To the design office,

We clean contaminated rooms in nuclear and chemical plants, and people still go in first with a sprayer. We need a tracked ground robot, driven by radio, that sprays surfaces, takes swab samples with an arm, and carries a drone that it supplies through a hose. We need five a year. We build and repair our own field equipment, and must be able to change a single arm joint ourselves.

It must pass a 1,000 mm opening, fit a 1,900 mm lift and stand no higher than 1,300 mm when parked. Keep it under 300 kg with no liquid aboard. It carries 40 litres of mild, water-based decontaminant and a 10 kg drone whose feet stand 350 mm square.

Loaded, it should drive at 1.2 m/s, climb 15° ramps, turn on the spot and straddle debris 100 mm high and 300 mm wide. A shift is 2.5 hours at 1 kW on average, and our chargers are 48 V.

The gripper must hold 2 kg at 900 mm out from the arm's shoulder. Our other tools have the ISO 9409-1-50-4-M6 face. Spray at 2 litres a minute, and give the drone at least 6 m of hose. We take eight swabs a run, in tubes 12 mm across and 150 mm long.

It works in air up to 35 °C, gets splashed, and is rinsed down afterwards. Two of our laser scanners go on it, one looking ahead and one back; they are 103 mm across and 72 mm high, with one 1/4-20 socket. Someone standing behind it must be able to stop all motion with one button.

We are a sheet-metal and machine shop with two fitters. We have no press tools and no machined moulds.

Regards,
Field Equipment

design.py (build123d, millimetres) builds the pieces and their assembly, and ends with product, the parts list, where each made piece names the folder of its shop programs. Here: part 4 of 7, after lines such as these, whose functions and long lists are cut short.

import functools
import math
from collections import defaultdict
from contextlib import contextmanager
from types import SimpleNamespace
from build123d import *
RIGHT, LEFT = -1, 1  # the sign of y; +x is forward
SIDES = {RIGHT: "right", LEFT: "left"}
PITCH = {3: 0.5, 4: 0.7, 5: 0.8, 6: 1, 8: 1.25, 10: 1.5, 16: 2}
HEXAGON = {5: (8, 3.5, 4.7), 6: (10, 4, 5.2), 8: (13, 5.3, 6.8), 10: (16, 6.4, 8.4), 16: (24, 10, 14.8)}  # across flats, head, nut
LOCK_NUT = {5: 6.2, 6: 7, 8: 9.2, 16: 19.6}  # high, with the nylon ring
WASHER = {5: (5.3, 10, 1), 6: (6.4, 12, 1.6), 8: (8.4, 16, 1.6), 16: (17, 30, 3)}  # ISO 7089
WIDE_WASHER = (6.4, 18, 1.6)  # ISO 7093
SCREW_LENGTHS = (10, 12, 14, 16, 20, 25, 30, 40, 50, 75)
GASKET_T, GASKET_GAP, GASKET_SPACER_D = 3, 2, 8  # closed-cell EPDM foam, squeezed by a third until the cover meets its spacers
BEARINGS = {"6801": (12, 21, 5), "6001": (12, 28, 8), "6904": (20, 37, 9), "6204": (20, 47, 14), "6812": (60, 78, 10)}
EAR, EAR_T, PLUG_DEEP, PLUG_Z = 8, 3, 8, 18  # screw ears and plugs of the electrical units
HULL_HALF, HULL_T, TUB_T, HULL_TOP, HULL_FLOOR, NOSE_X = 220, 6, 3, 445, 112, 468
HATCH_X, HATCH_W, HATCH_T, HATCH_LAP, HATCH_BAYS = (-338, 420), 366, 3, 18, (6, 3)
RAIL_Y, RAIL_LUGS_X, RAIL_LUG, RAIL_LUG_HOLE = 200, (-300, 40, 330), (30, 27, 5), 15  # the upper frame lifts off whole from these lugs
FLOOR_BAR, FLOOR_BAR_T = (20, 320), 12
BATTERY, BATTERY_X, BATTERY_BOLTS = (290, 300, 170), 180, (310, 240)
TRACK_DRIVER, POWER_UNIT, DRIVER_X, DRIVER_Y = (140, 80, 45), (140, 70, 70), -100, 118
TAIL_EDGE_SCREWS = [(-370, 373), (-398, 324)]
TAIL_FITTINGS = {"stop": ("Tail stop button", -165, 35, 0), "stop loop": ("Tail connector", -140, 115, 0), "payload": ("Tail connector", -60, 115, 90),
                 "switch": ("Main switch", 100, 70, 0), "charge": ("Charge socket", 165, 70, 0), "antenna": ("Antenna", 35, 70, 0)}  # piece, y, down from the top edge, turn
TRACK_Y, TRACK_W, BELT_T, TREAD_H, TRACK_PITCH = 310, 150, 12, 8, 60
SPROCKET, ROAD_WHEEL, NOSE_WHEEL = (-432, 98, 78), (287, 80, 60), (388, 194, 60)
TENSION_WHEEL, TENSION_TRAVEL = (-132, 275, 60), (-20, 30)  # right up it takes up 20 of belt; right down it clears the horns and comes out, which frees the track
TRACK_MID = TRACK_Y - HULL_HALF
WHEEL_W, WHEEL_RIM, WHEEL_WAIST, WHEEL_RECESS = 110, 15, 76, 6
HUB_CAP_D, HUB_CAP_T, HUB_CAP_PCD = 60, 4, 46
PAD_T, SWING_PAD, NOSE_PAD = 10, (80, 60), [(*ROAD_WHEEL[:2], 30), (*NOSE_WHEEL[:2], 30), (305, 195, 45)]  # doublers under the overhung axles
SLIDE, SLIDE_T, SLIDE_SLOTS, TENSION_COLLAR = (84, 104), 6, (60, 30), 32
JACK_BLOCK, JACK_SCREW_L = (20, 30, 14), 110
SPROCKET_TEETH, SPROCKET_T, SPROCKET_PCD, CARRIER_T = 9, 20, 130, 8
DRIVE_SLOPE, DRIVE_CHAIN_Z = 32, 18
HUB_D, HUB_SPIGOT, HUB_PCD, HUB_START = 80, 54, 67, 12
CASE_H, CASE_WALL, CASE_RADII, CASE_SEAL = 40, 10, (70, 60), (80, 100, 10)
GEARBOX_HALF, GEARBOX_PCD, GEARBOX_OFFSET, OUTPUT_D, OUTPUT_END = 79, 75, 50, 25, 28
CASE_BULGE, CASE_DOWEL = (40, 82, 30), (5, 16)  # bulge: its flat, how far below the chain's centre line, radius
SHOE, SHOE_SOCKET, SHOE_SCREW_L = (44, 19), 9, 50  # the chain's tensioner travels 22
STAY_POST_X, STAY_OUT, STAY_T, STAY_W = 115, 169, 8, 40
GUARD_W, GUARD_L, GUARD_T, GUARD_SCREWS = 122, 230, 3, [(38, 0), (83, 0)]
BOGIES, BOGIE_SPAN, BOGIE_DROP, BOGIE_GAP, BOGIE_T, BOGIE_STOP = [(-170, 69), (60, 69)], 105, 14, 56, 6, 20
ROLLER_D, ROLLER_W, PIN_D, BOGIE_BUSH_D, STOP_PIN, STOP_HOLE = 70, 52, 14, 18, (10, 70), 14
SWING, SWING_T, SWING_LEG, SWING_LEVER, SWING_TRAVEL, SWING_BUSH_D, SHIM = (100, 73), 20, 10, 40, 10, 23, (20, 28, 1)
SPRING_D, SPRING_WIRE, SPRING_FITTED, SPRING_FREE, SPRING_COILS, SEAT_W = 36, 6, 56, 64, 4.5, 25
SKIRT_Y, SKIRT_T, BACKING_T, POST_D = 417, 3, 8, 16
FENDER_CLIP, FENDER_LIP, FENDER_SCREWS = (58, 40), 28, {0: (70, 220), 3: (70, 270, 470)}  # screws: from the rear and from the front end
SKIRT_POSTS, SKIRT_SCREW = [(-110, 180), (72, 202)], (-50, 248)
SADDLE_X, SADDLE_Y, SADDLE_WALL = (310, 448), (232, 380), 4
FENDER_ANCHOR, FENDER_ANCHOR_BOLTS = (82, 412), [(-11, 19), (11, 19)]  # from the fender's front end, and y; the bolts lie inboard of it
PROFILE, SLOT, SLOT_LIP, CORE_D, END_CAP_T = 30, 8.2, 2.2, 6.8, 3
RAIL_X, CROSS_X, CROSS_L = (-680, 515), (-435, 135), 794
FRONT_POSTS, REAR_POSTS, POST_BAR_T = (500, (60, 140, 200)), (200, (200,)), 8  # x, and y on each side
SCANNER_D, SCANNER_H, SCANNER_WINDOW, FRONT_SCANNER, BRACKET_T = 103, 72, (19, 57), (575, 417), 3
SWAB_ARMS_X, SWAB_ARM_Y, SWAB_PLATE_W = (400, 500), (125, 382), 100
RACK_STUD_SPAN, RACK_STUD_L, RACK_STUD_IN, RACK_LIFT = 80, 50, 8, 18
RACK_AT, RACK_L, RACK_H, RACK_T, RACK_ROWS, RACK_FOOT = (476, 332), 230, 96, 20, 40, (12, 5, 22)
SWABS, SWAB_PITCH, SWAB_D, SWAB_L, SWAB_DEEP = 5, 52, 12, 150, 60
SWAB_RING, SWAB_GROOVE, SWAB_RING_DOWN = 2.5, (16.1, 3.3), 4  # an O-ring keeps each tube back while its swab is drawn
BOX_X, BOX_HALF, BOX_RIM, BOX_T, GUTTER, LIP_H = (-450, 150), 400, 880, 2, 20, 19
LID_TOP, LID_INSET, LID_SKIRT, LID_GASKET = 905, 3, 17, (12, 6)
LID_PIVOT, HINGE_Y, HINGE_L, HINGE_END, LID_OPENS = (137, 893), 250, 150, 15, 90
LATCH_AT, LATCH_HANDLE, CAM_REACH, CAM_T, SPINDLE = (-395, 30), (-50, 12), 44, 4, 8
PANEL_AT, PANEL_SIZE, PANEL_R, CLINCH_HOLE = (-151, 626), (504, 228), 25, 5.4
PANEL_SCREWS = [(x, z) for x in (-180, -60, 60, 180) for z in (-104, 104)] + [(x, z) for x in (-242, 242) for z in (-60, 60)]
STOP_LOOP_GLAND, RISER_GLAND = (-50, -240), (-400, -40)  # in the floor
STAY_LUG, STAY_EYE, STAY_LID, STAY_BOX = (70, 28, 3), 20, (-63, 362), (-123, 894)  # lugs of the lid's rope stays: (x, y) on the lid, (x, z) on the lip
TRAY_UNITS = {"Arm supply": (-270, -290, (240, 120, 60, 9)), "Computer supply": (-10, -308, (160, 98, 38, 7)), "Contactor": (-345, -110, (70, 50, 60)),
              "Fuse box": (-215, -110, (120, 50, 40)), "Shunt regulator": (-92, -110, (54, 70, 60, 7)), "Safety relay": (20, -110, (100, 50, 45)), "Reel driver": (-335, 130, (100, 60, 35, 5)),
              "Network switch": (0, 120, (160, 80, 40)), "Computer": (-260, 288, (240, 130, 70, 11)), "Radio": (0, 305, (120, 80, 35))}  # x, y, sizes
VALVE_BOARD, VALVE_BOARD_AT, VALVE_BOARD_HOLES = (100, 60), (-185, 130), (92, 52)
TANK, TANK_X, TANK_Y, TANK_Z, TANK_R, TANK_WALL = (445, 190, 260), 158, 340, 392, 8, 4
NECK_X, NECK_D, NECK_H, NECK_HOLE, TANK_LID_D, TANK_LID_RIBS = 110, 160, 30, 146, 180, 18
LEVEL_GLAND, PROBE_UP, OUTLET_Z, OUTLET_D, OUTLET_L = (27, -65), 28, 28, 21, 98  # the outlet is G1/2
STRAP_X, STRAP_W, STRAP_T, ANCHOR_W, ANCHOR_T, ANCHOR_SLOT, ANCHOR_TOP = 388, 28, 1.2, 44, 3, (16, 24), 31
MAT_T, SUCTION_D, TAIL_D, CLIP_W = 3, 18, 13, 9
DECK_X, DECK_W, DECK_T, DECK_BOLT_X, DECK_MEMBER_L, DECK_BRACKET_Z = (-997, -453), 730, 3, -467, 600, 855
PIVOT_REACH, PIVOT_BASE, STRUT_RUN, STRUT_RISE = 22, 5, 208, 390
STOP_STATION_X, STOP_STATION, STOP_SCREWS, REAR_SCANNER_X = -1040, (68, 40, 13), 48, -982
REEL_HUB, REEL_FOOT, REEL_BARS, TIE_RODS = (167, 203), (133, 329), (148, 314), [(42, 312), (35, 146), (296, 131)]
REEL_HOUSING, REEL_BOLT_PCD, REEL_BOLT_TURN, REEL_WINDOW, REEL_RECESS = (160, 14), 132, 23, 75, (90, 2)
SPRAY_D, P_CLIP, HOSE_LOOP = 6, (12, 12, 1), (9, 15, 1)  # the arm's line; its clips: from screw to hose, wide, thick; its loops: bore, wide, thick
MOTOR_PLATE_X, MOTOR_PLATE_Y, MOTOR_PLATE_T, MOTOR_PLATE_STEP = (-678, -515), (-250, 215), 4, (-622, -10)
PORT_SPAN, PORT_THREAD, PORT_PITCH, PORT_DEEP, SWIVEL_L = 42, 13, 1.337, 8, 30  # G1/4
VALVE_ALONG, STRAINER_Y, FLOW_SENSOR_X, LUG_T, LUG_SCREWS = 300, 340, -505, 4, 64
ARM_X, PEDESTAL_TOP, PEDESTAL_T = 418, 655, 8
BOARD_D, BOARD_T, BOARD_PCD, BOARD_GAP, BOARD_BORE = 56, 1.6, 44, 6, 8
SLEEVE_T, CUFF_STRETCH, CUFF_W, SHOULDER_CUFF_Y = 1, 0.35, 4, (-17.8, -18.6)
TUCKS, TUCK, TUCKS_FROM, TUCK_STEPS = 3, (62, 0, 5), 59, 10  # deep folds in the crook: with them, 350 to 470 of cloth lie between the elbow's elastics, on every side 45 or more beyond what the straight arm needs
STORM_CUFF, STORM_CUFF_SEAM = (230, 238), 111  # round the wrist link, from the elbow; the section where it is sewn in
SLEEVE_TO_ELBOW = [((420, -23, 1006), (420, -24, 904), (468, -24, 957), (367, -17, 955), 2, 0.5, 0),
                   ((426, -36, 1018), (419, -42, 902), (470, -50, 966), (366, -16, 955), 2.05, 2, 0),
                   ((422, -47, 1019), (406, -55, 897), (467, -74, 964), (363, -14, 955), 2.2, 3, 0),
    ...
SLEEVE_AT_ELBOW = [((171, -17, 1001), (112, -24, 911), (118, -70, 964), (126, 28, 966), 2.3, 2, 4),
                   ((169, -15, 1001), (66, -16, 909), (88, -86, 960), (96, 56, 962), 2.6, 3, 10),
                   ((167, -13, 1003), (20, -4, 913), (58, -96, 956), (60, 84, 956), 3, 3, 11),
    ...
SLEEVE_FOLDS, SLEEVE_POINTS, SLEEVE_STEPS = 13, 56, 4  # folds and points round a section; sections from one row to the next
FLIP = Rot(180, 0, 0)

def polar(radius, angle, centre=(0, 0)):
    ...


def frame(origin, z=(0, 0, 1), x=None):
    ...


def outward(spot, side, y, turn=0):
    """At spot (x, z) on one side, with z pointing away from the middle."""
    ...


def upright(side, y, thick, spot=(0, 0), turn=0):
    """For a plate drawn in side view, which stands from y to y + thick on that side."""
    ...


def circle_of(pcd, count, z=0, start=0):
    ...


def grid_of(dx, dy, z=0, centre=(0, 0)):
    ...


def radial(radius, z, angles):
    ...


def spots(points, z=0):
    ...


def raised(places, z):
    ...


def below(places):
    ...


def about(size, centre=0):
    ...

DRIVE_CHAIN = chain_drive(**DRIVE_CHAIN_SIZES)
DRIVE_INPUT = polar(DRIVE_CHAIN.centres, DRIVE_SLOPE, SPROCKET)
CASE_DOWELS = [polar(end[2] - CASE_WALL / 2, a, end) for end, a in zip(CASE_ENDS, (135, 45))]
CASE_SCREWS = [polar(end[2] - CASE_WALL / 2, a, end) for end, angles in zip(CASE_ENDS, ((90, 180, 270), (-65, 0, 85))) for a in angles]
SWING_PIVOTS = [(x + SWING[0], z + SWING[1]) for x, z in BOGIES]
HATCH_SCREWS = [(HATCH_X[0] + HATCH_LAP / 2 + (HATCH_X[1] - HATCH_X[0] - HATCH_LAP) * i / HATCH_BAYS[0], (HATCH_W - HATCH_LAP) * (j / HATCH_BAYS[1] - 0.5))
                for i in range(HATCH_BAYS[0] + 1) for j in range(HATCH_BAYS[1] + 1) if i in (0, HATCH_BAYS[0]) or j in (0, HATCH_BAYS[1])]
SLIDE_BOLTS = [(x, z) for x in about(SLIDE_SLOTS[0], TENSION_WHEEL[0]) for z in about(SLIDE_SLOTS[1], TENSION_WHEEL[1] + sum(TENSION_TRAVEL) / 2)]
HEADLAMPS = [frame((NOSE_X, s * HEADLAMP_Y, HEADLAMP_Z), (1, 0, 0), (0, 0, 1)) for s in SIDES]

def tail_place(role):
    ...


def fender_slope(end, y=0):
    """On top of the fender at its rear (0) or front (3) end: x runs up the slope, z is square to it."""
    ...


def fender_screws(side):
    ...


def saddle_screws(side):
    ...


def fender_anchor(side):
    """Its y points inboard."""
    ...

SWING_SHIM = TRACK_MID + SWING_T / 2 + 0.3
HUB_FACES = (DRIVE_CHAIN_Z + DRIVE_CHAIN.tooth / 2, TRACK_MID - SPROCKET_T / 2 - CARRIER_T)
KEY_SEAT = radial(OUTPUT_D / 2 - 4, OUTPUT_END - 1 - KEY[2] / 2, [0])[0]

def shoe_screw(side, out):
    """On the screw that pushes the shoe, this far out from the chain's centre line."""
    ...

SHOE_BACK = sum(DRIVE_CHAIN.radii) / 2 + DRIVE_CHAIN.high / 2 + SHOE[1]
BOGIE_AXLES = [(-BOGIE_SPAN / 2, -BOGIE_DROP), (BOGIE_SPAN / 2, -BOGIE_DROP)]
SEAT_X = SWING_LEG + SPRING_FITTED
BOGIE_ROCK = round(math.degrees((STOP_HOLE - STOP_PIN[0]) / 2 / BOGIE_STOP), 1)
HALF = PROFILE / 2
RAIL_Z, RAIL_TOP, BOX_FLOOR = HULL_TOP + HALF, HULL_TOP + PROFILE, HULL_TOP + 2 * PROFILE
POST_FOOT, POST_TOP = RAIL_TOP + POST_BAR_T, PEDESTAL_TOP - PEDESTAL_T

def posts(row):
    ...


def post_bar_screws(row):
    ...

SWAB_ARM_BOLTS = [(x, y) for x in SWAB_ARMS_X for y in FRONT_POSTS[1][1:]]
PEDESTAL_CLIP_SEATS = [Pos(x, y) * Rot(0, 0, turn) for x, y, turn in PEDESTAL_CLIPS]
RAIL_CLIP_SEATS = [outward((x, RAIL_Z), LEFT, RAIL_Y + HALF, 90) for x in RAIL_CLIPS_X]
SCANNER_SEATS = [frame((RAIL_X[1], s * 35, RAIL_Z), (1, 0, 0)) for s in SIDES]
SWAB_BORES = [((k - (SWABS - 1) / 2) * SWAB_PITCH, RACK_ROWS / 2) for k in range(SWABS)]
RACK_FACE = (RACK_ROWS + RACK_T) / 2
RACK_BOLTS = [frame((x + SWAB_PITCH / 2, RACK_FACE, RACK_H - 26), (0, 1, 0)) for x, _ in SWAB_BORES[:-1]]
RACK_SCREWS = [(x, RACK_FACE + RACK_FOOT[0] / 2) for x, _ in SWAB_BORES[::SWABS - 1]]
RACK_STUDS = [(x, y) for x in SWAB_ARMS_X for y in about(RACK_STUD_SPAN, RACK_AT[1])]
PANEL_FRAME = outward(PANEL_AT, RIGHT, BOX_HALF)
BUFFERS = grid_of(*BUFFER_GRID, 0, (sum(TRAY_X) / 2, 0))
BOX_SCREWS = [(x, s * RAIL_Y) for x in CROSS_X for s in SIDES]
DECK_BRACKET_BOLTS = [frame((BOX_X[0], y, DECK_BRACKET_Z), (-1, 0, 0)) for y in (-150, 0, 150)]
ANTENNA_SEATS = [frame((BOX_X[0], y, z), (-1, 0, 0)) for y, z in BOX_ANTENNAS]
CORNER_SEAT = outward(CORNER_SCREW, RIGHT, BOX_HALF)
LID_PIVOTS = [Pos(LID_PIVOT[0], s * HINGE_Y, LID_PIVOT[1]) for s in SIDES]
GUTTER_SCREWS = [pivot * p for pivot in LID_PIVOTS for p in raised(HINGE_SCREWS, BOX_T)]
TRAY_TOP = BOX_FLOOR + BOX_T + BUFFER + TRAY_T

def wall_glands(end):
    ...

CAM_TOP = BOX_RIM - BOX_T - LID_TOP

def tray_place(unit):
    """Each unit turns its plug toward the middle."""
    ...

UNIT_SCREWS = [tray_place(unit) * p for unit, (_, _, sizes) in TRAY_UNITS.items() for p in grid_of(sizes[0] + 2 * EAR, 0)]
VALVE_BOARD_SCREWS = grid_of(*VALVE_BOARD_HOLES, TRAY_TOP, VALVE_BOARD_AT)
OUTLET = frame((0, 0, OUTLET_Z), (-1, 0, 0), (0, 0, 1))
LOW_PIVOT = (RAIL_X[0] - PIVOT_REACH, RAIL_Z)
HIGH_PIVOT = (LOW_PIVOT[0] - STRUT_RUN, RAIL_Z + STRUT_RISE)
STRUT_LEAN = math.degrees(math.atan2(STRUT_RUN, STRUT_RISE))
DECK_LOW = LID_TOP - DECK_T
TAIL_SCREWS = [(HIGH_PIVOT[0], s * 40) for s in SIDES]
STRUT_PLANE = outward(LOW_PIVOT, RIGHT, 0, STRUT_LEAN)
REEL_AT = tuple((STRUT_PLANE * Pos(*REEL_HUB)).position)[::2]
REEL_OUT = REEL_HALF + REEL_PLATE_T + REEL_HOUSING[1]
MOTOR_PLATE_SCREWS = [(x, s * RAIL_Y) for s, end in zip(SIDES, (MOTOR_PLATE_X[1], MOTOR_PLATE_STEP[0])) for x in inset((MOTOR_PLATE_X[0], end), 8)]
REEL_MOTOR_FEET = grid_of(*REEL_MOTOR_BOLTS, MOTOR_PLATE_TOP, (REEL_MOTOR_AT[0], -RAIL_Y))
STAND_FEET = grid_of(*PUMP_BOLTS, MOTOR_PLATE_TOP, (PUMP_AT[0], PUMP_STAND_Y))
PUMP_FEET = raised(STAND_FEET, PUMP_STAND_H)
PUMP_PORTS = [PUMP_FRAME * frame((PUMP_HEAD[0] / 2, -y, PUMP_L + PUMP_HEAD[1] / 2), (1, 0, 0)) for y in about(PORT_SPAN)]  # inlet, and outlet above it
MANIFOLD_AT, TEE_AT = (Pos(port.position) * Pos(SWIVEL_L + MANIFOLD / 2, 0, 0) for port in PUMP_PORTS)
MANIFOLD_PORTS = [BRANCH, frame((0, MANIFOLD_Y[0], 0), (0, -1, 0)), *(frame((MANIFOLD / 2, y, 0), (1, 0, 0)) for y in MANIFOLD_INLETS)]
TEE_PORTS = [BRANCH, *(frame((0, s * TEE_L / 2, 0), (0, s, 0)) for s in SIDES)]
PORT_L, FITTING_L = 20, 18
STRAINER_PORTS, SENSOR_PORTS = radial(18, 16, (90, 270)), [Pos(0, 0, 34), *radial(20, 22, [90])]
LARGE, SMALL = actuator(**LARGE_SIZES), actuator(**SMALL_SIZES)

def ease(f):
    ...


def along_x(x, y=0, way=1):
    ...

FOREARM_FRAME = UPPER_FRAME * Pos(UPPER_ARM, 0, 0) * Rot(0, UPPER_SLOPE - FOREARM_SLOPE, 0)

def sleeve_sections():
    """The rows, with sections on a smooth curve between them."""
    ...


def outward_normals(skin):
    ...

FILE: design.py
@functools.cache
def sleeve_skin():
    """Points on the cloth's outside. Pleats fan out from the crook of the elbow; they and the tucks pay out as the arm straightens."""
    smooth, depths = [], []
    for k, (inner, outer, right, left, full, fold, pleat) in enumerate(sleeve_sections()):
        v = k / SLEEVE_STEPS
        smooth.append([])
        depths.append([])
        for t in (math.tau * n / SLEEVE_POINTS for n in range(SLEEVE_POINTS)):
            reach = (abs(math.cos(t)) ** full + abs(math.sin(t)) ** full) ** (-1 / full)
            middle = (left + right) * (math.cos(t) ** 2 / 2) + (inner + outer) * (math.sin(t) ** 2 / 2)
            smooth[-1].append(middle + ((left - right) * math.cos(t) + (inner - outer) * math.sin(t)) * (reach / 2))
            folds = (0.5 + 0.5 * math.sin(SLEEVE_FOLDS * t + 0.3 * v + 1.7 * math.sin(3 * t - 0.5 * v))) ** 2 * (0.7 + 0.3 * math.sin(5 * t + 0.9 * v))
            pleats = (0.5 + 0.5 * math.sin(4.2 * v + 1.3 * math.sin(3 * t + 0.8 * v) + 0.3 * math.sin(7 * t - v))) ** 2
            depths[-1].append((fold * folds + pleat * pleats) * ease(3 * (1 - math.sin(t))))
    skin = [[p - way * d for p, way, d in zip(*rims)] for rims in zip(smooth, outward_normals(smooth), depths)]
    for k in range(TUCKS * TUCK_STEPS):
        for n in range(SLEEVE_POINTS // 2):
            skin[TUCKS_FROM + k][n] += Vector(TUCK) * min(1, 1.6 * abs(math.sin(math.pi * k / TUCK_STEPS))) * math.sqrt(math.sin(math.tau * n / SLEEVE_POINTS))
    return skin


def cloth(outside, inside):
    """The solid between two skins, each a row of rings of points. The crumpled cloth is flat between its creases"""
    strips = [*zip(outside, outside[1:]), *zip(inside, inside[1:]), (outside[0], inside[0]), (outside[-1], inside[-1])]
    facets = [corners for a, b in strips for n in range(SLEEVE_POINTS) for corners in ((a[n - 1], a[n], b[n]), (a[n - 1], b[n], b[n - 1]))]
    return Solid(Shell([Face(Wire.make_polygon(corners)) for corners in facets]))


def sleeve_lining():
    return [[p - way * SLEEVE_T for p, way in zip(*rims)] for rims in zip(sleeve_skin(), outward_normals(sleeve_skin()))]


def make_sleeve(length):
    """The tube's first, second or third length: they are sewn together under the elastics."""
    seams = [round((rows + 0.5) * SLEEVE_STEPS) for rows in (len(SLEEVE_TO_ELBOW) + 2, len(SLEEVE_TO_ELBOW + SLEEVE_AT_ELBOW) + 5)]
    first, last = [0, *seams, len(sleeve_skin()) - 1][length:length + 2]
    with BuildPart() as sleeve:
        add(cloth(sleeve_skin()[first:last + 1], sleeve_lining()[first:last + 1]), clean=False)
    return sleeve.part


def make_storm_cuff():
    """Sewn in behind the open hem, it shuts the tube round the wrist link"""
    seam, after = sleeve_lining()[STORM_CUFF_SEAM:STORM_CUFF_SEAM + 2]
    (start, end), bore = STORM_CUFF, SMALL.shell - CUFF_STRETCH
    band = [[(FOREARM_FRAME * along_x(x) * Pos(*polar(r, -360 * n / SLEEVE_POINTS))).position for n in range(SLEEVE_POINTS)]
            for x, r in ((start + SLEEVE_T, bore + SLEEVE_T), (end, bore + SLEEVE_T), (start, bore), (end, bore))]
    with BuildPart() as gaiter:
        add(cloth([[p + (q - p) / 6 for p, q in zip(seam, after)], *band[:2]], [seam, *band[2:]]), clean=False)
    return gaiter.part


# ================================================================ where each copy goes, in the order of assembly

places, bodies, standard = defaultdict(list), defaultdict(list, chassis=[]), {}
joins, joints, stops, couples, loops, springs, slings, drives, cables, benches = [], [], [], [], [], [], [], [], [], [[]]


def point(place, x=0, y=0, z=0):
    return [round(v, 3) for v in (place * Pos(x, y, z)).position]


def heading(place, x=0, y=0, z=1):
    return [round(v, 6) for v in (place * Pos(x, y, z)).position - place.position]


def step(names, way, travel):
    """way: the direction that they come from, a list of moves outward, or how they are formed in place."""
    how = {"in_place": way} if isinstance(way, str) else {"path": way} if isinstance(way[0], (list, tuple)) else {"from": list(way), "travel": travel}
    benches[-1].append({"put": names, **(how if benches[-1] else {})})


def copy_of(piece, place, body="chassis", **fixed_to):
    places[piece].append(place)
    name = f"{piece}-{len(places[piece])}"
    bodies[body].append(name)
    joins.extend([name, other, kind] for kind, others in fixed_to.items() for other in ([others] if isinstance(others, str) else others))
    return name


def put(piece, place, body="chassis", way=1, travel=150, **fixed_to):
    """One copy in one step; a way of 1 or -1 is along its own z."""
    name = copy_of(piece, place, body, **fixed_to)
    step([name], heading(place, z=way) if way in (1, -1) else way, travel)
    return name


def put_all(piece, where, body="chassis", way=1, travel=40, **fixed_to):
    """Several copies: in one step if they come the same way."""
    if len({tuple(heading(p)) for p in where}) > 1:
        return [put(piece, p, body, way, travel, **fixed_to) for p in where]
    names = [copy_of(piece, p, body, **fixed_to) for p in where]
    step(names, heading(where[0], z=way) if way in (1, -1) else way, travel)
    return names


def put_unit(parts, place, way=1, travel=150):
    """The parts (piece, body) of one bought unit."""
    names = [copy_of(piece, place, body) for piece, body in parts]
    step(names, heading(place, z=way) if way in (1, -1) else way, travel)
    return names


def on(base, where):
    return [base * p for p in where]


def screws(kind, m, length, where, body="chassis", way=1, finish="stainless steel"):
    norm = {"Cap screw": "ISO4762", "Button screw": "ISO7380", "Sunk screw": "ISO10642", "Set screw": "ISO4026", "Bolt": "ISO4017", "Stud": "ROD"}[kind]
    name = f"{kind} M{m}x{length}" + " class 12.9" * (finish == HIGH_TENSILE)
    standard[name] = {"bought": f"{norm} M{m}x{length}", "finish": finish}
    return put_all(name, where, body, way, length + 5)


def nuts(m, where, body="chassis", way=1, travel=20, kind="Lock nut"):
    norm = {"Lock nut": "ISO7040", "Nut": "ISO4032"}[kind]
    standard[f"{kind} M{m}"] = {"bought": f"{norm} M{m}", "finish": "stainless steel"}
    return put_all(f"{kind} M{m}", where, body, way, travel)


def washers(m, where, body="chassis", way=1, travel=20):
    """Lays washers, and gives the places on top of them."""
    standard[f"Washer M{m}"] = {"bought": f"ISO7089 M{m}", "finish": "stainless steel"}
    put_all(f"Washer M{m}", where, body, way, travel)
    return raised(where, WASHER[m][2])


def wide_washers(where):
    put_all("Wide washer", where, travel=20)
    return raised(where, WIDE_WASHER[2])


def bolt_through(kind, m, heads, clamped, body="chassis", room=20, way=1, nut_way=1):
    """The shortest screw that passes the ring of its lock nut."""
    screws(kind, m, next(length for length in SCREW_LENGTHS if length > clamped + LOCK_NUT[m]), heads, body, way)
    nuts(m, below(raised(heads, -clamped)), body, nut_way, room)


def bearing(size, place, inner_body, outer_body, way=1, shaft=None, seat=None):
    rings = put_unit([(f"Bearing {size} inner ring", inner_body), (f"Bearing {size} outer ring", outer_body)], place, way, 60)
    joins.extend([ring, other, "press"] for ring, other in zip(rings, (shaft, seat)) if other)
    return rings


def gland(place, wall, way=1):
    name = put("Cable gland", place, travel=20)
    put("Gland nut", place * Pos(0, 0, -wall) * FLIP, way=way, travel=50)
    return name


@contextmanager
def bench(name, way, travel=200):
    """What is put inside is built aside, and then goes in as one."""
    benches.append([])
    yield
    steps, first = benches.pop(), not benches[-1]
    benches[-1].append({"group": name, "steps": steps})
    benches[-1].append({"put": ["@" + name]}) if first else step(["@" + name], way, travel)


def hinge(name, parent, body, place, axis=None, **more):
    joints.append({"name": name, "type": "hinge", "on": parent, "moves": body, "at": point(place), "axis": axis or heading(place), **more})


def cable(d, colour, *through):
    """through: (x, y, z) on the chassis, or (body, point); a direction may follow either."""
    stations = [s if isinstance(s[0], str) else ("chassis", s[:3], *s[3:]) for s in through]
    line = [Vector(*s[1]) for s in stations]
    runs = [(b - a).normalized() for a, b in zip(line, line[1:])]
    ways = [s[2] if len(s) > 2 else (a + b).normalized() for s, a, b in zip(stations, runs[:1] + runs, runs + runs[-1:])]
    cables.append({"d": d, "finish": colour, "through": [[s[0], list(s[1]), [round(v, 4) for v in w]] for s, w in zip(stations, ways)]})


def copies(piece, shape):
    return [place * shape for place in places[piece]]


def made(folder, material, finish, **more):
    return {"folder": folder, "material": material, "finish": finish, **more}


def bought(name, material, finish, grams, **more):
    return {"bought": name, "material": material, "finish": finish, "grams": grams, **more}


def threads(where, d, length, male=False, pitch=None):
    """Threads that go down from each place."""
    return [{"male": male, "d": d, "pitch": pitch or PITCH[d], "from": point(p), "to": point(p, z=-length)} for p in where]


def pipe_threads(where, male=False):
    return threads(where, PORT_THREAD, PORT_DEEP if male else PORT_DEEP + 2.5, male, PORT_PITCH)


FORE, AFT, TO_LEFT, TO_RIGHT, ABOVE, BENEATH = (1, 0, 0), (-1, 0, 0), (0, 1, 0), (0, -1, 0), (0, 0, 1), (0, 0, -1)
STEEL, STRONG_STEEL, SHAFT_STEEL, AXLE_STEEL, STAINLESS = "mild steel S235", "structural steel S355", "steel C45", "alloy steel 42CrMo4", "stainless steel 304"
ALU, HARD_ALU, SHEET_ALU, CAST_ALU, ACETAL = "aluminium 6061-T6", "aluminium 7075-T6", "aluminium 5052-H32", "aluminium A356", "acetal (POM)"
HIGH_TENSILE = "blackened steel"  # screws of class 12.9
NYLON, BLACK, WHITE, ZINC, BRIGHT, BLACK_ANODISED = "PA12", "#1b1b1c paint", "#f0f0f2 paint", "zinc steel", "aluminium", "#202022 anodised"


def by_way_of(place, clear, *stations):
    """A way out: along the place's own z until it is clear, and then through stations; None keeps that coordinate."""
    here, moves = point(place, z=clear), [heading(place, z=clear)]
    for station in stations:
        moves.append([0 if to is None else to - at for at, to in zip(here, station)])
        here = [at + by for at, by in zip(here, moves[-1])]
    return moves


def through_hatch(place, clear):
    return by_way_of(place, clear, (None, None, HULL_TOP - 80), (100, 0, None), (None, None, HULL_TOP + 150))


JACK_TOP = TENSION_WHEEL[1] - SLIDE[1] / 2 + TENSION_TRAVEL[0] - 1


def jack_place(side, z):
    return Pos(TENSION_WHEEL[0], side * (HULL_HALF + JACK_BLOCK[1] / 2), z)


def fit_hull():
    floor = HULL_FLOOR + TUB_T
    tub = put("Hull tub", Pos())
    for x in about(BATTERY_BOLTS[0], BATTERY_X):
        put("Battery bar", Pos(x, 0, floor), travel=400, weld=tub)
    for x in about(TRACK_DRIVER[0] + 2 * EAR, DRIVER_X):
        put("Driver bar", Pos(x, 0, floor), travel=400, weld=tub)
    walls = [put("Hull side", upright(s, HULL_HALF - HULL_T, HULL_T), way=(0, s, 0), weld=tub) for s in SIDES]  # MIG, sealed all round
    top = put("Hull top", Pos(0, 0, HULL_TOP - HULL_T), weld=walls + [tub])
    for s, wall in zip(SIDES, walls):
        out = (0, s, 0)
        put_all("Rail lug", [upright(s, HULL_HALF - RAIL_LUG[2], RAIL_LUG[2], (x, HULL_TOP + RAIL_LUG_HOLE)) for x in RAIL_LUGS_X], way=ABOVE, weld=top)
        put_all("Skirt post", [outward(p, s, HULL_HALF) for p in SKIRT_POSTS], weld=wall)
        for x, z in SWING_PIVOTS:
            seat = put("Spring seat", frame((x, s * HULL_HALF, z + SWING_LEVER), (0, 0, s)), way=out, weld=wall)
            put("Swing pad", upright(s, HULL_HALF, PAD_T, (x, z)), way=out, weld=[wall, seat])
        put("Nose pad", upright(s, HULL_HALF, PAD_T), way=out, weld=wall)
        put("Jack block", jack_place(s, JACK_TOP), way=out, weld=wall)
    for s in SIDES:
        screws("Button screw", 6, 8, [outward(p, s, HULL_HALF) for p in TAIL_EDGE_SCREWS])
    for lamp in HEADLAMPS:
        put("Headlamp", lamp)
        screws("Cap screw", 6, 12, on(lamp, below(grid_of(0, 40, -TUB_T))), way=through_hatch(lamp * FLIP, 20))
    for role, (piece, *_) in TAIL_FITTINGS.items():
        put(piece, tail_place(role))
        put("Panel nut", tail_place(role) * Pos(0, 0, -TUB_T) * FLIP, way=through_hatch(tail_place(role) * FLIP, 70))
    for piece, y, turn in (("Track driver", -DRIVER_Y, 0), ("Power unit", 0, 0), ("Track driver", DRIVER_Y, 180)):
        unit = Pos(DRIVER_X, y, floor + FLOOR_BAR_T) * Rot(0, 0, turn)
        put(piece, unit, travel=400)
        screws("Cap screw", 4, 12, on(unit, grid_of(TRACK_DRIVER[0] + 2 * EAR, 0, EAR_T)))


def fit_axle(piece, place):
    axle, way = put(piece, place), through_hatch(place * FLIP, 30) if place.position.Z > HULL_FLOOR else [heading(place, z=-30)]
    nuts(16, washers(16, [place * Pos(0, 0, -HULL_T) * FLIP], way=way), way=way)
    return axle


def fit_tensioner(side, place):
    """The jack screw lifts the slide until the track is taut; four bolts then clamp it. A flat spanner reaches them behind the wheel."""
    with bench(f"{SIDES[side]} tensioner", (0, side, 0)):
        axle = put("Tension axle", place, weld=put("Tension slide", upright(side, HULL_HALF, SLIDE_T, TENSION_WHEEL)))
    screws("Bolt", 6, 16, washers(6, [outward(p, side, HULL_HALF + SLIDE_T) for p in SLIDE_BOLTS]))
    with bench(f"{SIDES[side]} jack screw", BENEATH, JACK_SCREW_L - 10):
        screws("Bolt", 8, JACK_SCREW_L, [jack_place(side, TENSION_WHEEL[1] - TENSION_COLLAR / 2 - JACK_SCREW_L) * FLIP])
        nuts(8, [jack_place(side, JACK_TOP - JACK_BLOCK[2]) * FLIP], way=[(0, 0, JACK_SCREW_L)], kind="Nut")
    return axle


def fit_wheel(side, role, spot):
    body, at = f"{SIDES[side]} {role} wheel", outward(spot, side, HULL_HALF, 20)
    seat = at * Pos(0, 0, TRACK_MID - WHEEL_W / 2)
    axle = fit_tensioner(side, at) if role == "tension" else fit_axle("Wheel axle", at)
    with bench(body, (0, side, 0)):
        wheel = put("Track wheel", seat, body)
        bearing("6204", seat, "chassis", body, -1, axle, wheel)
        put("Wheel spacer", seat * Pos(0, 0, BEARINGS["6204"][2]))
        bearing("6904", seat * Pos(0, 0, WHEEL_W - WHEEL_RECESS - BEARINGS["6904"][2]), "chassis", body, 1, axle, wheel)
    put("Circlip", seat * Pos(0, 0, WHEEL_W - WHEEL_RECESS), travel=20)
    put("Hub cap", seat * Pos(0, 0, WHEEL_W), body)
    screws("Button screw", 4, 12, on(seat, circle_of(HUB_CAP_PCD, 4, WHEEL_W + HUB_CAP_T)), body)
    hinge(body, "chassis", body, at * Pos(0, 0, TRACK_MID), TO_LEFT)
    return body, wheel


def fit_bogie(side, k):
    """A swing arm with its spring, and the bogie with two rollers that rocks on it."""
    name, out, rollers = f"{SIDES[side]} {('rear', 'front')[k]}", (0, side, 0), []
    swing, bogie, (x, z), pivot = name + " swing arm", name + " bogie", BOGIES[k], SWING_PIVOTS[k]
    inner, outer = about(BOGIE_GAP, TRACK_Y)
    pins, along = [(x + dx, z + dz) for dx, dz in BOGIE_AXLES] + [(x, z)], frame((pivot[0], side * TRACK_Y, pivot[1] + SWING_LEVER), FORE)
    fit_axle("Swing axle", outward(pivot, side, HULL_HALF))
    with bench(swing, out):
        arm = put("Swing arm", upright(side, TRACK_Y - SWING_T / 2, SWING_T, pivot), swing)
        put("Swing bush", outward(pivot, side, TRACK_Y - SWING_T / 2), swing, press=arm)
        put_all("Bogie bush", [outward((x, z), side, TRACK_Y + SWING_T / 2), outward((x, z), side, TRACK_Y - SWING_T / 2) * FLIP], swing, press=arm)
        put("Bogie pin", outward((x, z), side, inner), bogie)
        plates = [put("Bogie plate", upright(side, inner - BOGIE_T, BOGIE_T, (x, z)), bogie, (0, -side, 0))]
        for n, spot in enumerate(pins[:2]):
            body, seat = f"{name} roller {n + 1}", outward(spot, side, TRACK_Y - ROLLER_W / 2)
            with bench(body, out):
                roller, axle = put("Roller", seat, body), put("Roller axle", outward(spot, side, inner), bogie)
                bearing("6001", seat, bogie, body, -1, axle, roller)
                bearing("6001", seat * Pos(0, 0, ROLLER_W - BEARINGS["6001"][2]), bogie, body, 1, axle, roller)
                put_all("Roller shim", [seat * FLIP, seat * Pos(0, 0, ROLLER_W)], bogie)
            rollers.append((body, roller, spot))
        plates.append(put("Bogie plate", upright(side, outer, BOGIE_T, (x, z)), bogie, out))
        screws("Button screw", 6, 16, [outward(p, side, outer + BOGIE_T) for p in pins], bogie)
        screws("Button screw", 6, 16, below([outward(p, side, inner - BOGIE_T) for p in pins]), bogie)
        dowel = put("Bogie stop pin", outward((x, z + BOGIE_STOP), side, TRACK_Y - STOP_PIN[1] / 2), bogie, press=plates)
        spring = put("Suspension spring", along * Pos(0, 0, SWING_LEG))
    put("Shim", outward(pivot, side, HULL_HALF + SWING_SHIM), travel=20)
    put("Circlip", outward(pivot, side, HULL_HALF + SWING_SHIM + SHIM[2]), travel=20)
    bump, = screws("Bolt", 10, 65, [along * Pos(0, 0, SEAT_X + SEAT_W)])  # guides the spring, and stops the arm
    hinge(swing, "chassis", swing, outward(pivot, side, TRACK_Y), TO_LEFT, range=[0, SWING_TRAVEL])
    hinge(bogie, swing, bogie, outward((x, z), side, TRACK_Y), TO_LEFT, range=[-BOGIE_ROCK, BOGIE_ROCK], after={swing: SWING_TRAVEL})  # it rocks at any height, as the belt gives way
    for body, _, spot in rollers:
        hinge(body, bogie, body, outward(spot, side, TRACK_Y), TO_LEFT)
    stops.extend([{"joint": swing, "at": 0, "between": [arm, f"Spring seat-{k + side + 2}"]}, {"joint": swing, "at": SWING_TRAVEL, "between": [arm, bump]}])
    stops.extend({"joint": bogie, "at": s * BOGIE_ROCK, "between": [dowel, arm]} for s in (-1, 1))
    springs.append({"copy": spring, "from": [swing, point(along, z=SWING_LEG)], "to": ["chassis", point(along, z=SEAT_X)]})
    return [r[:2] for r in rollers]

def fit_final_drive(side):
    body, motor, out = f"{SIDES[side]} sprocket", f"{SIDES[side]} gearmotor", (0, side, 0)
    at, line = outward(SPROCKET, side, HULL_HALF, 180), outward(SPROCKET, side, HULL_HALF, DRIVE_SLOPE)
    shaft_at = outward(DRIVE_INPUT, side, HULL_HALF, DRIVE_SLOPE + DRIVE_CHAIN.small_turn)
    unit = [copy_of("Track gearmotor", upright(side, HULL_HALF - HULL_T - GEARBOX_HALF, 0, DRIVE_INPUT)), copy_of("Track gearmotor shaft", shaft_at, motor)]
    step(unit, [(0, -side * 90, 0), (0, 0, 400)], 0)  # it hangs by its spigot, with its flange bedded in sealant
    screws("Button screw", 8, 20, on(outward(DRIVE_INPUT, side, HULL_HALF), circle_of(GEARBOX_PCD, 4, 0, 45)))
    put_all("Case dowel", on(line, spots([(x, -side * y) for x, y in CASE_DOWELS], -HULL_T)), press=f"Hull side-{1 + (side == LEFT)}")
    put("Drive key", shaft_at * KEY_SEAT, motor, travel=8)
    pinion = put("Drive pinion", shaft_at, motor)
    screws("Set screw", 6, 10, on(shaft_at, radial(OUTPUT_D / 2 + 10, 8, [180])), motor)
    axle = fit_axle("Sprocket axle", at)
    with bench(body + " hub", out):
        hub = put("Sprocket hub", at, body)
        bearing("6204", at * Pos(0, 0, HUB_START), "chassis", body, -1, axle, hub)
        put("Hub spacer", at * Pos(0, 0, HUB_START + BEARINGS["6204"][2]))
        bearing("6204", at * Pos(0, 0, TRACK_MID + SPROCKET_T / 2 - BEARINGS["6204"][2]), "chassis", body, 1, axle, hub)
        wheel = put("Chain wheel", upright(side, HULL_HALF + HUB_FACES[0] - DRIVE_CHAIN.tooth, DRIVE_CHAIN.tooth, SPROCKET), body, (0, -side, 0))
        screws("Cap screw", 6, 16, on(at, below(circle_of(HUB_PCD, 6, HUB_FACES[0] - DRIVE_CHAIN.tooth))), body)
    put("Circlip", at * Pos(0, 0, TRACK_MID + SPROCKET_T / 2), travel=80)
    chain = put("Drive chain", upright(side, HULL_HALF + DRIVE_CHAIN_Z, 0, SPROCKET, DRIVE_SLOPE), way="wound")
    with bench(f"{SIDES[side]} chain case", out):
        case = put("Chain case" if side == RIGHT else "Chain case left", line)  # bedded in sealant, and packed with grease
        put("Hub seal", line * Pos(0, 0, CASE_H - CASE_WALL), press=case)
        put("Stay post", line * Pos(STAY_POST_X, 0, CASE_H))
        screws("Button screw", 8, 20, [line * Pos(STAY_POST_X, 0, CASE_H - CASE_WALL) * FLIP])
        screws("Set screw", 8, SHOE_SCREW_L, [line * shoe_screw(side, SHOE_BACK - SHOE_SOCKET + SHOE_SCREW_L)])
        nuts(8, [line * shoe_screw(side, CASE_BULGE[1])], travel=SHOE_SCREW_L, kind="Nut")
        shoe = line * shoe_screw(side, SHOE_BACK)
        put("Chain shoe", shoe * Rot(-90, 0, 0), way=[heading(shoe, z=-SHOE_SOCKET - 2), heading(line, z=-CASE_H)])
    screws("Cap screw", 5, 45, on(line, spots([(x, -side * y) for x, y in CASE_SCREWS], CASE_H)))
    put("Sprocket carrier", at * Pos(0, 0, HUB_FACES[1]), body)
    screws("Cap screw", 6, 16, on(at, circle_of(HUB_PCD, 6, HUB_FACES[1] + CARRIER_T)), body)
    ring = put("Sprocket ring", at * Pos(0, 0, TRACK_MID - SPROCKET_T / 2), body)
    screws("Button screw", 8, 30, washers(8, on(at, circle_of(SPROCKET_PCD, SPROCKET_TEETH, TRACK_MID + SPROCKET_T / 2)), body), body)
    hinge(f"{SIDES[side]} track", "chassis", body, at * Pos(0, 0, TRACK_MID), TO_LEFT)
    hinge(motor, "chassis", motor, shaft_at, TO_LEFT)
    couples.append({"follows": motor, "drive": f"{SIDES[side]} track", "between": [pinion, wheel], "belt": chain})
    # 1.5 kW at 1500 rpm is 9.5 N m; times 7.5 and 25 / 20, at 80 %: 71 N m at 160 rpm, 1.44 m/s
    drives.append({"joint": f"{SIDES[side]} track", "by": unit, "rated": 71, "peak": 180, "speed": 960, "brake": True})
    return ring


def fit_running_gear(side):
    line, out = outward(SPROCKET, side, HULL_HALF + STAY_OUT, DRIVE_SLOPE), (0, side, 0)
    wheels = [fit_wheel(side, role, spot) for role, spot in (("road", ROAD_WHEEL), ("nose", NOSE_WHEEL), ("tension", TENSION_WHEEL))]
    wheels += fit_bogie(side, 0) + fit_bogie(side, 1)
    ring = fit_final_drive(side)
    track = put("Track", upright(side, TRACK_Y, 0), way="wound")  # endless: it goes on from the side while the tensioner is off, and it runs with the wheels
    couples.extend({"follows": joint, "drive": f"{SIDES[side]} track", "between": [wheel, ring], "belt": track} for joint, wheel in wheels)
    put("Axle stay", line)
    screws("Sunk screw", 8, 20, on(line, spots([(0, 0), (STAY_POST_X, 0)], STAY_T)))
    put("Sprocket guard", line * Pos(0, 0, STAY_T))
    screws("Button screw", 6, 10, on(line, spots(GUARD_SCREWS, STAY_T + GUARD_T)))


def fit_skirt(side):
    out = (0, side, 0)
    with bench(f"{SIDES[side]} skirt", out, 300):
        fender = put(f"Fender {SIDES[side]}", Pos())
        skirt = put("Skirt", upright(side, SKIRT_Y, SKIRT_T), way=out, weld=fender)  # stitch welded
        put("Skirt backing", upright(side, SKIRT_Y - BACKING_T, BACKING_T), way=(0, -side, 0))
        screws("Button screw", 8, 12, [outward(SKIRT_SCREW, side, SKIRT_Y + SKIRT_T)])
        put("Skirt trim", upright(side, SKIRT_Y, SKIRT_T), way=BENEATH, travel=60, clamp=skirt)
        for end in FENDER_SCREWS:
            lie = Pos(0, 0, -SKIRT_T) if (end == 0) == (side == LEFT) else FLIP
            put("Fender trim", fender_slope(end) * lie, way=heading(fender_slope(end), -1, 0, 0), travel=40, clamp=fender)
    screws("Button screw", 8, 20, [outward(p, side, SKIRT_Y + SKIRT_T) for p in SKIRT_POSTS])
    screws("Button screw", 6, 10, fender_screws(side))


def close_hull():
    pack = Pos(BATTERY_X, 0, HULL_FLOOR + TUB_T + FLOOR_BAR_T)
    put("Battery", pack, travel=400)
    screws("Cap screw", 8, 12, on(pack, grid_of(*BATTERY_BOLTS, 4)))
    put("Hatch gasket", Pos(0, 0, HULL_TOP))
    put_all("Gasket spacer", spots(HATCH_SCREWS, HULL_TOP))
    put("Hatch", Pos(0, 0, HULL_TOP + GASKET_GAP))
    screws("Button screw", 5, 12, spots(HATCH_SCREWS, HULL_TOP + GASKET_GAP + HATCH_T))


def fit_profile(piece, place, length, seats, way, caps=()):
    """A profile with a slot nut under each seat, and caps on these ends."""
    with bench(f"{piece.lower()} {len(places[piece]) + 1}", way):
        bar, along = put(piece, place), heading(place)
        if seats:
            step([copy_of("Slot nut", frame(point(seat, z=-SLOT_LIP), heading(seat), along)) for seat in seats], along, length + 20)
        for end in caps:
            put("End cap", place * (Pos(0, 0, length) if end else FLIP), travel=20, press=bar)


def slot_screws(seats, clamped, kind="Button screw", way=1):
    screws(kind, 6, next(length for length in SCREW_LENGTHS if length >= clamped + 6), raised(seats, clamped), way=way)


def fit_lugged(piece, place):
    put(piece, place, travel=60)
    slot_screws(lug_seats(place), LUG_T)


def lug_seats(place):
    return on(place, grid_of(LUG_SCREWS, 0))


STRAINERS = [frame((CROSS_X[0], s * STRAINER_Y, RAIL_TOP), BENEATH, TO_LEFT) for s in SIDES]
FLOW_SENSOR = outward((FLOW_SENSOR_X, RAIL_Z), LEFT, RAIL_Y + HALF, 180)
VALVE_BLOCK = STRUT_PLANE * frame((0, VALVE_ALONG, -RAIL_Y - HALF), BENEATH, TO_LEFT)
TANKS = {s: Pos(TANK_X, s * TANK_Y, TANK_Z) for s in SIDES}
FRONT_SCANNER_AT = Pos(FRONT_SCANNER[0], 0, FRONT_SCANNER[1])
REAR_SCANNER_AT = Pos(REAR_SCANNER_X, 0, DECK_LOW - PROFILE - LUG_T) * Rot(0, 180, 0)
STOP_STATION_AT = Pos(STOP_STATION_X, 0, DECK_LOW - PROFILE)


def fit_scanner(place, plate):
    put_unit([("Scanner body", "chassis"), ("Scanner window", "chassis")], place, travel=60)
    put_all("Scanner screw", below(raised([place], -plate)), travel=15)


def fit_rails():
    for s in SIDES:
        lugs = [outward((x, RAIL_Z), s, RAIL_Y + HALF) for x in RAIL_LUGS_X]
        above = [p for p in BOX_SCREWS + MOTOR_PLATE_SCREWS + post_bar_screws(FRONT_POSTS) + post_bar_screws(REAR_POSTS) if p[1] * s > 0]
        beside = [outward((STRAP_X, RAIL_Z), s, RAIL_Y + HALF)] + (lug_seats(FLOW_SENSOR) + RAIL_CLIP_SEATS) * (s == LEFT)
        fit_profile("Rail", frame((RAIL_X[0], s * RAIL_Y, RAIL_Z), FORE), RAIL_X[1] - RAIL_X[0], lugs + spots(above, RAIL_TOP) + beside, ABOVE)
        slot_screws(lugs, RAIL_LUG[2])
    put_all("P-clip", RAIL_CLIP_SEATS)
    slot_screws(RAIL_CLIP_SEATS, 2 * P_CLIP[2])
    fit_profile("Front member", frame((FRONT_POSTS[0], HALF - RAIL_Y, RAIL_Z), TO_LEFT), 2 * RAIL_Y, SCANNER_SEATS, FORE)
    screws("Button screw", 8, 45, [outward((FRONT_POSTS[0], RAIL_Z), s, RAIL_Y + HALF) for s in SIDES])


def fit_pedestal():
    for row, piece in ((REAR_POSTS, "Rear post bar"), (FRONT_POSTS, "Front post bar")):
        with bench(piece.lower(), FORE, 400):
            put(piece, Pos(0, 0, RAIL_TOP))
            put_all("Post", spots(posts(row), POST_FOOT))
            screws("Sunk screw", 8, 25, below(spots(posts(row), RAIL_TOP)))
        slot_screws(spots(post_bar_screws(row), RAIL_TOP), POST_BAR_T, "Cap screw")
    put("Pedestal plate", Pos(0, 0, POST_TOP), way=FORE, travel=400)
    screws("Cap screw", 8, 25, washers(8, spots([p for p in posts(FRONT_POSTS) + posts(REAR_POSTS) if p not in SWAB_ARM_BOLTS], PEDESTAL_TOP)))
    put_all("P-clip", raised(PEDESTAL_CLIP_SEATS, PEDESTAL_TOP))
    screws("Button screw", 6, 10, raised(PEDESTAL_CLIP_SEATS, PEDESTAL_TOP + 2 * P_CLIP[2]))
    put("Scanner bracket", Pos(), way=FORE)
    slot_screws(SCANNER_SEATS, BRACKET_T)
    fit_scanner(FRONT_SCANNER_AT, BRACKET_T)


def fit_swab_rack():
    top = PEDESTAL_TOP + PROFILE
    plate = Pos(*RACK_AT, top + RACK_LIFT + BRACKET_T)
    for x in SWAB_ARMS_X:
        fit_profile("Swab arm", frame((x, SWAB_ARM_Y[0], top - HALF), TO_LEFT, ABOVE), SWAB_ARM_Y[1] - SWAB_ARM_Y[0], spots([p for p in RACK_STUDS if p[0] == x], top), ABOVE, [1])
    screws("Cap screw", 8, 50, spots(SWAB_ARM_BOLTS, top))
    nuts(8, below(spots(SWAB_ARM_BOLTS[:2], POST_TOP)), way=[(0, 0, -20), (0, 300, 0)])
    screws("Stud", 6, RACK_STUD_L, spots(RACK_STUDS, top + RACK_STUD_L - RACK_STUD_IN))
    nuts(6, washers(6, spots(RACK_STUDS, top), travel=RACK_STUD_L), travel=RACK_STUD_L, kind="Nut")
    nuts(6, spots(RACK_STUDS, top + RACK_LIFT - HEXAGON[6][2]), travel=RACK_STUD_L, kind="Nut")  # they level the plate
    put("Swab plate", Pos(*RACK_AT, top + RACK_LIFT))
    nuts(6, spots(RACK_STUDS, top + RACK_LIFT + BRACKET_T), travel=RACK_STUD_L)
    for half in (plate, plate * Rot(0, 0, 180)):
        rack = put("Swab rack", half)
        bolt_through("Button screw", 5, on(half, below(spots(RACK_SCREWS, -BRACKET_T))), BRACKET_T + RACK_FOOT[1])
        put_all("Swab ring", on(half, spots(SWAB_BORES, RACK_H - SWAB_RING_DOWN)))
        for bore in on(half, spots(SWAB_BORES, RACK_H - SWAB_DEEP)):
            tube = put("Swab tube", bore, rests=rack)
            step([copy_of("Swab", bore, press=tube), copy_of("Swab tip", bore)], ABOVE, SWAB_L)
    wide_washers(on(plate * Rot(0, 0, 180), RACK_BOLTS))
    bolt_through("Bolt", 6, wide_washers(on(plate, RACK_BOLTS)), 2 * (RACK_FACE + WIDE_WASHER[2]))


def stay_lugs(side):
    thick = STAY_LUG[2]
    return upright(side, STAY_LID[1], thick, (STAY_LID[0], LID_TOP - BOX_T)), upright(side, BOX_HALF - GUTTER - BOX_T - thick, thick, STAY_BOX)


def fit_box():
    floor = BOX_FLOOR + BOX_T
    for x in CROSS_X:
        fit_profile("Cross member", frame((x, -CROSS_L / 2, BOX_FLOOR - HALF), TO_LEFT, ABOVE), CROSS_L, [p for s in STRAINERS for p in lug_seats(s) if x == CROSS_X[0]], ABOVE, [0, 1])
    with bench("box", ABOVE):
        shell = put("Box shell", Pos())
        back, front = put("Box back", Pos(), way=AFT, weld=shell), put("Box front", Pos(), way=FORE, weld=shell)  # TIG, sealed all round
        for s in SIDES:
            put("Stay lug", stay_lugs(s)[1], way=(0, -s, 0), weld=shell)
        put_all("Clinch nut", on(PANEL_FRAME, below(spots(PANEL_SCREWS, -BOX_T))), press=shell)
        for place in below(spots([RISER_GLAND, STOP_LOOP_GLAND], BOX_FLOOR)) + wall_glands(0) + wall_glands(1):
            gland(place, BOX_T)
        put_all("Rubber buffer", raised(BUFFERS, floor))
        for place in ANTENNA_SEATS:
            put("Antenna", place)
            put("Panel nut", place * Pos(0, 0, -BOX_T) * FLIP, travel=50)
        bolt_through("Button screw", 5, [CORNER_SEAT], BOX_T, room=50)
        screws("Button screw", 6, 8, below(raised(BUFFERS, BOX_FLOOR)))
        put("Deck bracket", Pos(), way=AFT)  # its bolts, and the screws in the floor, are bedded in sealant
        bolt_through("Button screw", 6, raised(DECK_BRACKET_BOLTS, BRACKET_T), BRACKET_T + BOX_T, room=50)
    for seat in spots(BOX_SCREWS, floor):
        past_gutter = by_way_of(seat, 100, (0, None, None), (None, None, LID_TOP + 100))
        screws("Cap screw", 6, 40, washers(6, [seat], way=past_gutter), way=past_gutter)
    with bench("tray", ABOVE, 450):
        put("Tray", Pos())
        for unit in TRAY_UNITS:
            put(unit, tray_place(unit))
        screws("Cap screw", 4, 8, raised(UNIT_SCREWS, EAR_T))
        put_all("Board spacer", VALVE_BOARD_SCREWS)
        put("Valve board", Pos(*VALVE_BOARD_AT, TRAY_TOP + BOARD_GAP))
        screws("Button screw", 3, 12, raised(VALVE_BOARD_SCREWS, BOARD_GAP + BOARD_T))
    screws("Button screw", 6, 10, raised(BUFFERS, TRAY_TOP))
    fit_lid(shell, back)
    put("Panel gasket", PANEL_FRAME)
    put_all("Gasket spacer", on(PANEL_FRAME, spots(PANEL_SCREWS)))
    put("Access panel", PANEL_FRAME * Pos(0, 0, GASKET_GAP))
    screws("Button screw", 4, 10, on(PANEL_FRAME, spots(PANEL_SCREWS, GASKET_GAP + BOX_T)))


def fit_lid(shell, back):
    latch = Pos(*LATCH_AT, LID_TOP)
    with bench("lid", [(13, 0, 0), (0, 0, 100)]):
        lid = put("Lid", Pos(), "lid")
        hinges = [put_unit([("Hinge base", "chassis"), ("Hinge leaf", "lid")], pivot, -1) for pivot in LID_PIVOTS]
        joins.extend([leaf, lid, "weld"] for _, leaf in hinges)  # the leaves alone are welded and coated; pins and bases follow
        put_all("Stay lug", [stay_lugs(s)[0] for s in SIDES], "lid", BENEATH, weld=lid)
        gasket = put("Lid gasket", Pos(0, 0, LID_TOP - BOX_T - LID_GASKET[1]), "lid", -1, glue=lid)
        put_unit([("Latch housing", "lid"), ("Latch handle", "latch")], latch)
        put("Panel nut", latch * Pos(0, 0, -BOX_T) * FLIP, "lid")
        cam = put("Latch cam", latch * Pos(0, 0, CAM_TOP - CAM_T), "latch", -1)
        screws("Button screw", 5, 10, [latch * Pos(0, 0, CAM_TOP - CAM_T) * FLIP], "latch")
    for seat in GUTTER_SCREWS:
        screws("Cap screw", 4, 8, [seat], way=by_way_of(seat, 30, (PANEL_AT[0], 0, PANEL_AT[1] + 40), (None, -BOX_HALF - 100, None)))
    hinge("lid", "chassis", "lid", LID_PIVOTS[0], TO_LEFT, range=[0, LID_OPENS], after={"shoulder": 87, "elbow": -60, "latch": 90}, holds_by=hinges[0])
    hinge("latch", "lid", "latch", latch, holds_by=[cam, back])  # a quarter turn, between stops inside the bought latch
    # At 90 degrees two rope stays come taut and take the load off the hinges' toes; they are among the cables
    stops.extend([{"joint": "lid", "at": 0, "between": [gasket, shell]}, {"joint": "lid", "at": LID_OPENS, "between": [lid, hinges[0][0]]}])


def fit_tank(side):
    at, turned = TANKS[side], Pos(STRAP_X, 0, 0) * Rot(0, 0, 90 - 90 * side)
    inner, slope, middle = outward((STRAP_X, RAIL_Z), side, RAIL_Y + HALF, 90 + 90 * side), fender_slope(3), Pos(0, side * sum(SADDLE_Y) / 2)
    from_above, under_fender = [heading(slope, z=100)], [heading(slope, z=-14), heading(slope, -200, 0, 0)]
    saddle = put("Tank saddle", middle)
    heads = washers(5, raised(saddle_screws(side), SADDLE_WALL), way=from_above)
    bolt_through("Cap screw", 5, heads, WASHER[5][2] + SADDLE_WALL + SKIRT_T, way=from_above, nut_way=under_fender)
    mat = put("Saddle mat", middle * Pos(0, 0, TANK_Z - MAT_T), glue=saddle)
    put("Fender anchor", fender_anchor(side), way=(0, side, 0))
    bolt_through("Button screw", 5, on(fender_anchor(side), spots(FENDER_ANCHOR_BOLTS, ANCHOR_T)), ANCHOR_T + SKIRT_T, nut_way=under_fender)
    put("Strap anchor", inner)
    slot_screws([inner], ANCHOR_T)
    with bench(f"{SIDES[side]} tank", (0, side, 0), 300):
        tank, neck = put("Tank", at), [(TANK_X + NECK_X, side * TANK_Y, None), (None, None, TANK_Z + TANK[2] + 50)]
        put("Neck ring", at * Pos(NECK_X, 0, TANK[2]), weld=tank)  # spin welded
        put("Tank valve", at * OUTLET)  # in one piece with its handle, and open
        put("Tank valve nut", at * OUTLET * Pos(0, 0, -TANK_WALL) * FLIP, way=by_way_of(at * OUTLET * FLIP, 30, *neck))
        grip = gland(at * Pos(*LEVEL_GLAND, TANK[2]), TANK_WALL, by_way_of(at * Pos(*LEVEL_GLAND, TANK[2]) * FLIP, 30, *neck))
        put("Level probe", at * Pos(*LEVEL_GLAND, PROBE_UP - 10), travel=300, press=grip)  # the gland's nut squeezes its seal onto it
        put("Tank lid" if side == LEFT else "Tank lid with gland", at * Pos(NECK_X, 0, TANK[2]))
    strap = put("Strap", turned, way="threaded")  # two lengths, each sewn round its anchor's bar, which the buckle draws together
    put("Cam buckle", turned * outward((0, TANK_Z + 0.65 * TANK[2]), LEFT, TANK_Y + TANK[1] / 2 + STRAP_T) if side == LEFT else at * Pos(STRAP_X - TANK_X, 60, TANK[2] + STRAP_T), clamp=strap)
    joins.append([tank, mat, "rests"])  # the strap draws it down
    put("Hose clip", at * OUTLET * Pos(0, 0, OUTLET_L - 2 * CLIP_W), travel=30)
    put("Hose clip", STRAINERS[side == LEFT] * STRAINER_PORTS[0] * Pos(0, 0, PORT_L - CLIP_W - 4), travel=30)


def fit_pivot(spot, side):
    put("Pivot sleeve", outward(spot, side, RAIL_Y - 10), way=AFT, travel=40)
    bolt_through("Button screw", 8, [outward(spot, side, RAIL_Y + HALF)], PROFILE)


def fit_deck():
    length, up, tail = math.hypot(STRUT_RUN, STRUT_RISE) - 2 * PIVOT_REACH, heading(STRUT_PLANE, 0, 1, 0), DECK_LOW - PROFILE
    foot = radial(PIVOT_REACH - PIVOT_BASE, 0, [0])[0] * FLIP
    for s in SIDES:
        fork, along = upright(s, RAIL_Y, 0, LOW_PIVOT), STRUT_PLANE * Pos(0, 0, -s * RAIL_Y)
        put("Pivot fork", fork, way=AFT)
        screws("Sunk screw", 8, 20, [fork * foot])
        with bench(f"{SIDES[s]} strut", up):
            seats = [along * frame((HALF, v, 0), FORE) for v in REEL_BARS] + lug_seats(VALVE_BLOCK) * (s == LEFT)
            fit_profile("Strut", along * frame((0, PIVOT_REACH, 0), TO_LEFT), length, seats, up)
            for eye in (upright(s, RAIL_Y, 0, LOW_PIVOT, 90 + STRUT_LEAN), upright(s, RAIL_Y, 0, HIGH_PIVOT, STRUT_LEAN - 90)):
                put("Pivot eye", eye, way=heading(eye * foot))
                screws("Sunk screw", 8, 20, [eye * foot])
        fit_pivot(LOW_PIVOT, s)
    fit_reel()
    with bench("deck", ABOVE):
        put("Deck", Pos(0, 0, DECK_LOW))
        fit_profile("Deck member", frame((HIGH_PIVOT[0], -DECK_MEMBER_L / 2, DECK_LOW - HALF), TO_LEFT, ABOVE), DECK_MEMBER_L, below(spots(TAIL_SCREWS, tail)), BENEATH, [0, 1])
        for fork in (upright(s, RAIL_Y, 0, HIGH_PIVOT, 90) for s in SIDES):
            put("Pivot fork", fork, way=BENEATH)
            bolt_through("Sunk screw", 8, [fork * foot], PIVOT_BASE + PROFILE + DECK_T)
        put("Tail plate", Pos(0, 0, tail - LUG_T), way=BENEATH)
        slot_screws(below(spots(TAIL_SCREWS, tail)), LUG_T)
        put_unit([(f"Stop station {part}", "chassis") for part in ("base", "cover", "button")], STOP_STATION_AT)
        screws("Button screw", 4, 12, on(STOP_STATION_AT, below(grid_of(0, STOP_SCREWS, -LUG_T))))
        fit_scanner(REAR_SCANNER_AT, LUG_T)
    for s in SIDES:
        fit_pivot(HIGH_PIVOT, s)
    bolt_through("Cap screw", 6, grid_of(0, 2 * RAIL_Y, LID_TOP, (DECK_BOLT_X, 0)), DECK_T + BRACKET_T)


def fit_pump_plate():
    with bench("pump plate", ABOVE):
        put("Motor plate", Pos())
        put_unit([("Reel motor", "chassis"), ("Reel motor end", "chassis"), ("Reel motor shaft", "reel motor")], Pos())
        screws("Bolt", 6, 16, below(raised(REEL_MOTOR_FEET, -MOTOR_PLATE_T)))
        for aside, feet in ((-25, REEL_MOTOR_FEET[:2]), (25, REEL_MOTOR_FEET[2:])):
            nuts(6, raised(feet, LUG_T), way=[(0, 0, 14), (aside, 0, 0), (0, 0, 150)])
        with bench("pump", ABOVE):
            put("Pump stand", Pos())
            put("Pump", Pos())
            screws("Bolt", 6, 16, below(raised(PUMP_FEET, -BRACKET_T)))
            put_all("Swivel", PUMP_PORTS)
            put("Suction manifold", MANIFOLD_AT, way=FORE)
            put_all("Suction fitting", on(MANIFOLD_AT, MANIFOLD_PORTS[2:]))
            put("Bypass fitting", MANIFOLD_AT * MANIFOLD_PORTS[1])
            with bench("pump outlet", FORE):
                put("Outlet tee", TEE_AT)
                put("Relief valve", TEE_AT * TEE_PORTS[1])
                put("Outlet fitting", TEE_AT * TEE_PORTS[2])
        screws("Bolt", 6, 16, below(raised(STAND_FEET, -MOTOR_PLATE_T)))
        nuts(6, raised(STAND_FEET, BRACKET_T))
    slot_screws(spots(MOTOR_PLATE_SCREWS, RAIL_TOP), MOTOR_PLATE_T)  # it slides along the rails to tension the reel's chain
    for piece, place in (("Flow sensor", FLOW_SENSOR), ("Strainer", STRAINERS[0]), ("Strainer", STRAINERS[1])):
        fit_lugged(piece, place)


UNION_AT = outward(REEL_AT, LEFT, REEL_OUT, REEL_BOLT_TURN + 180)
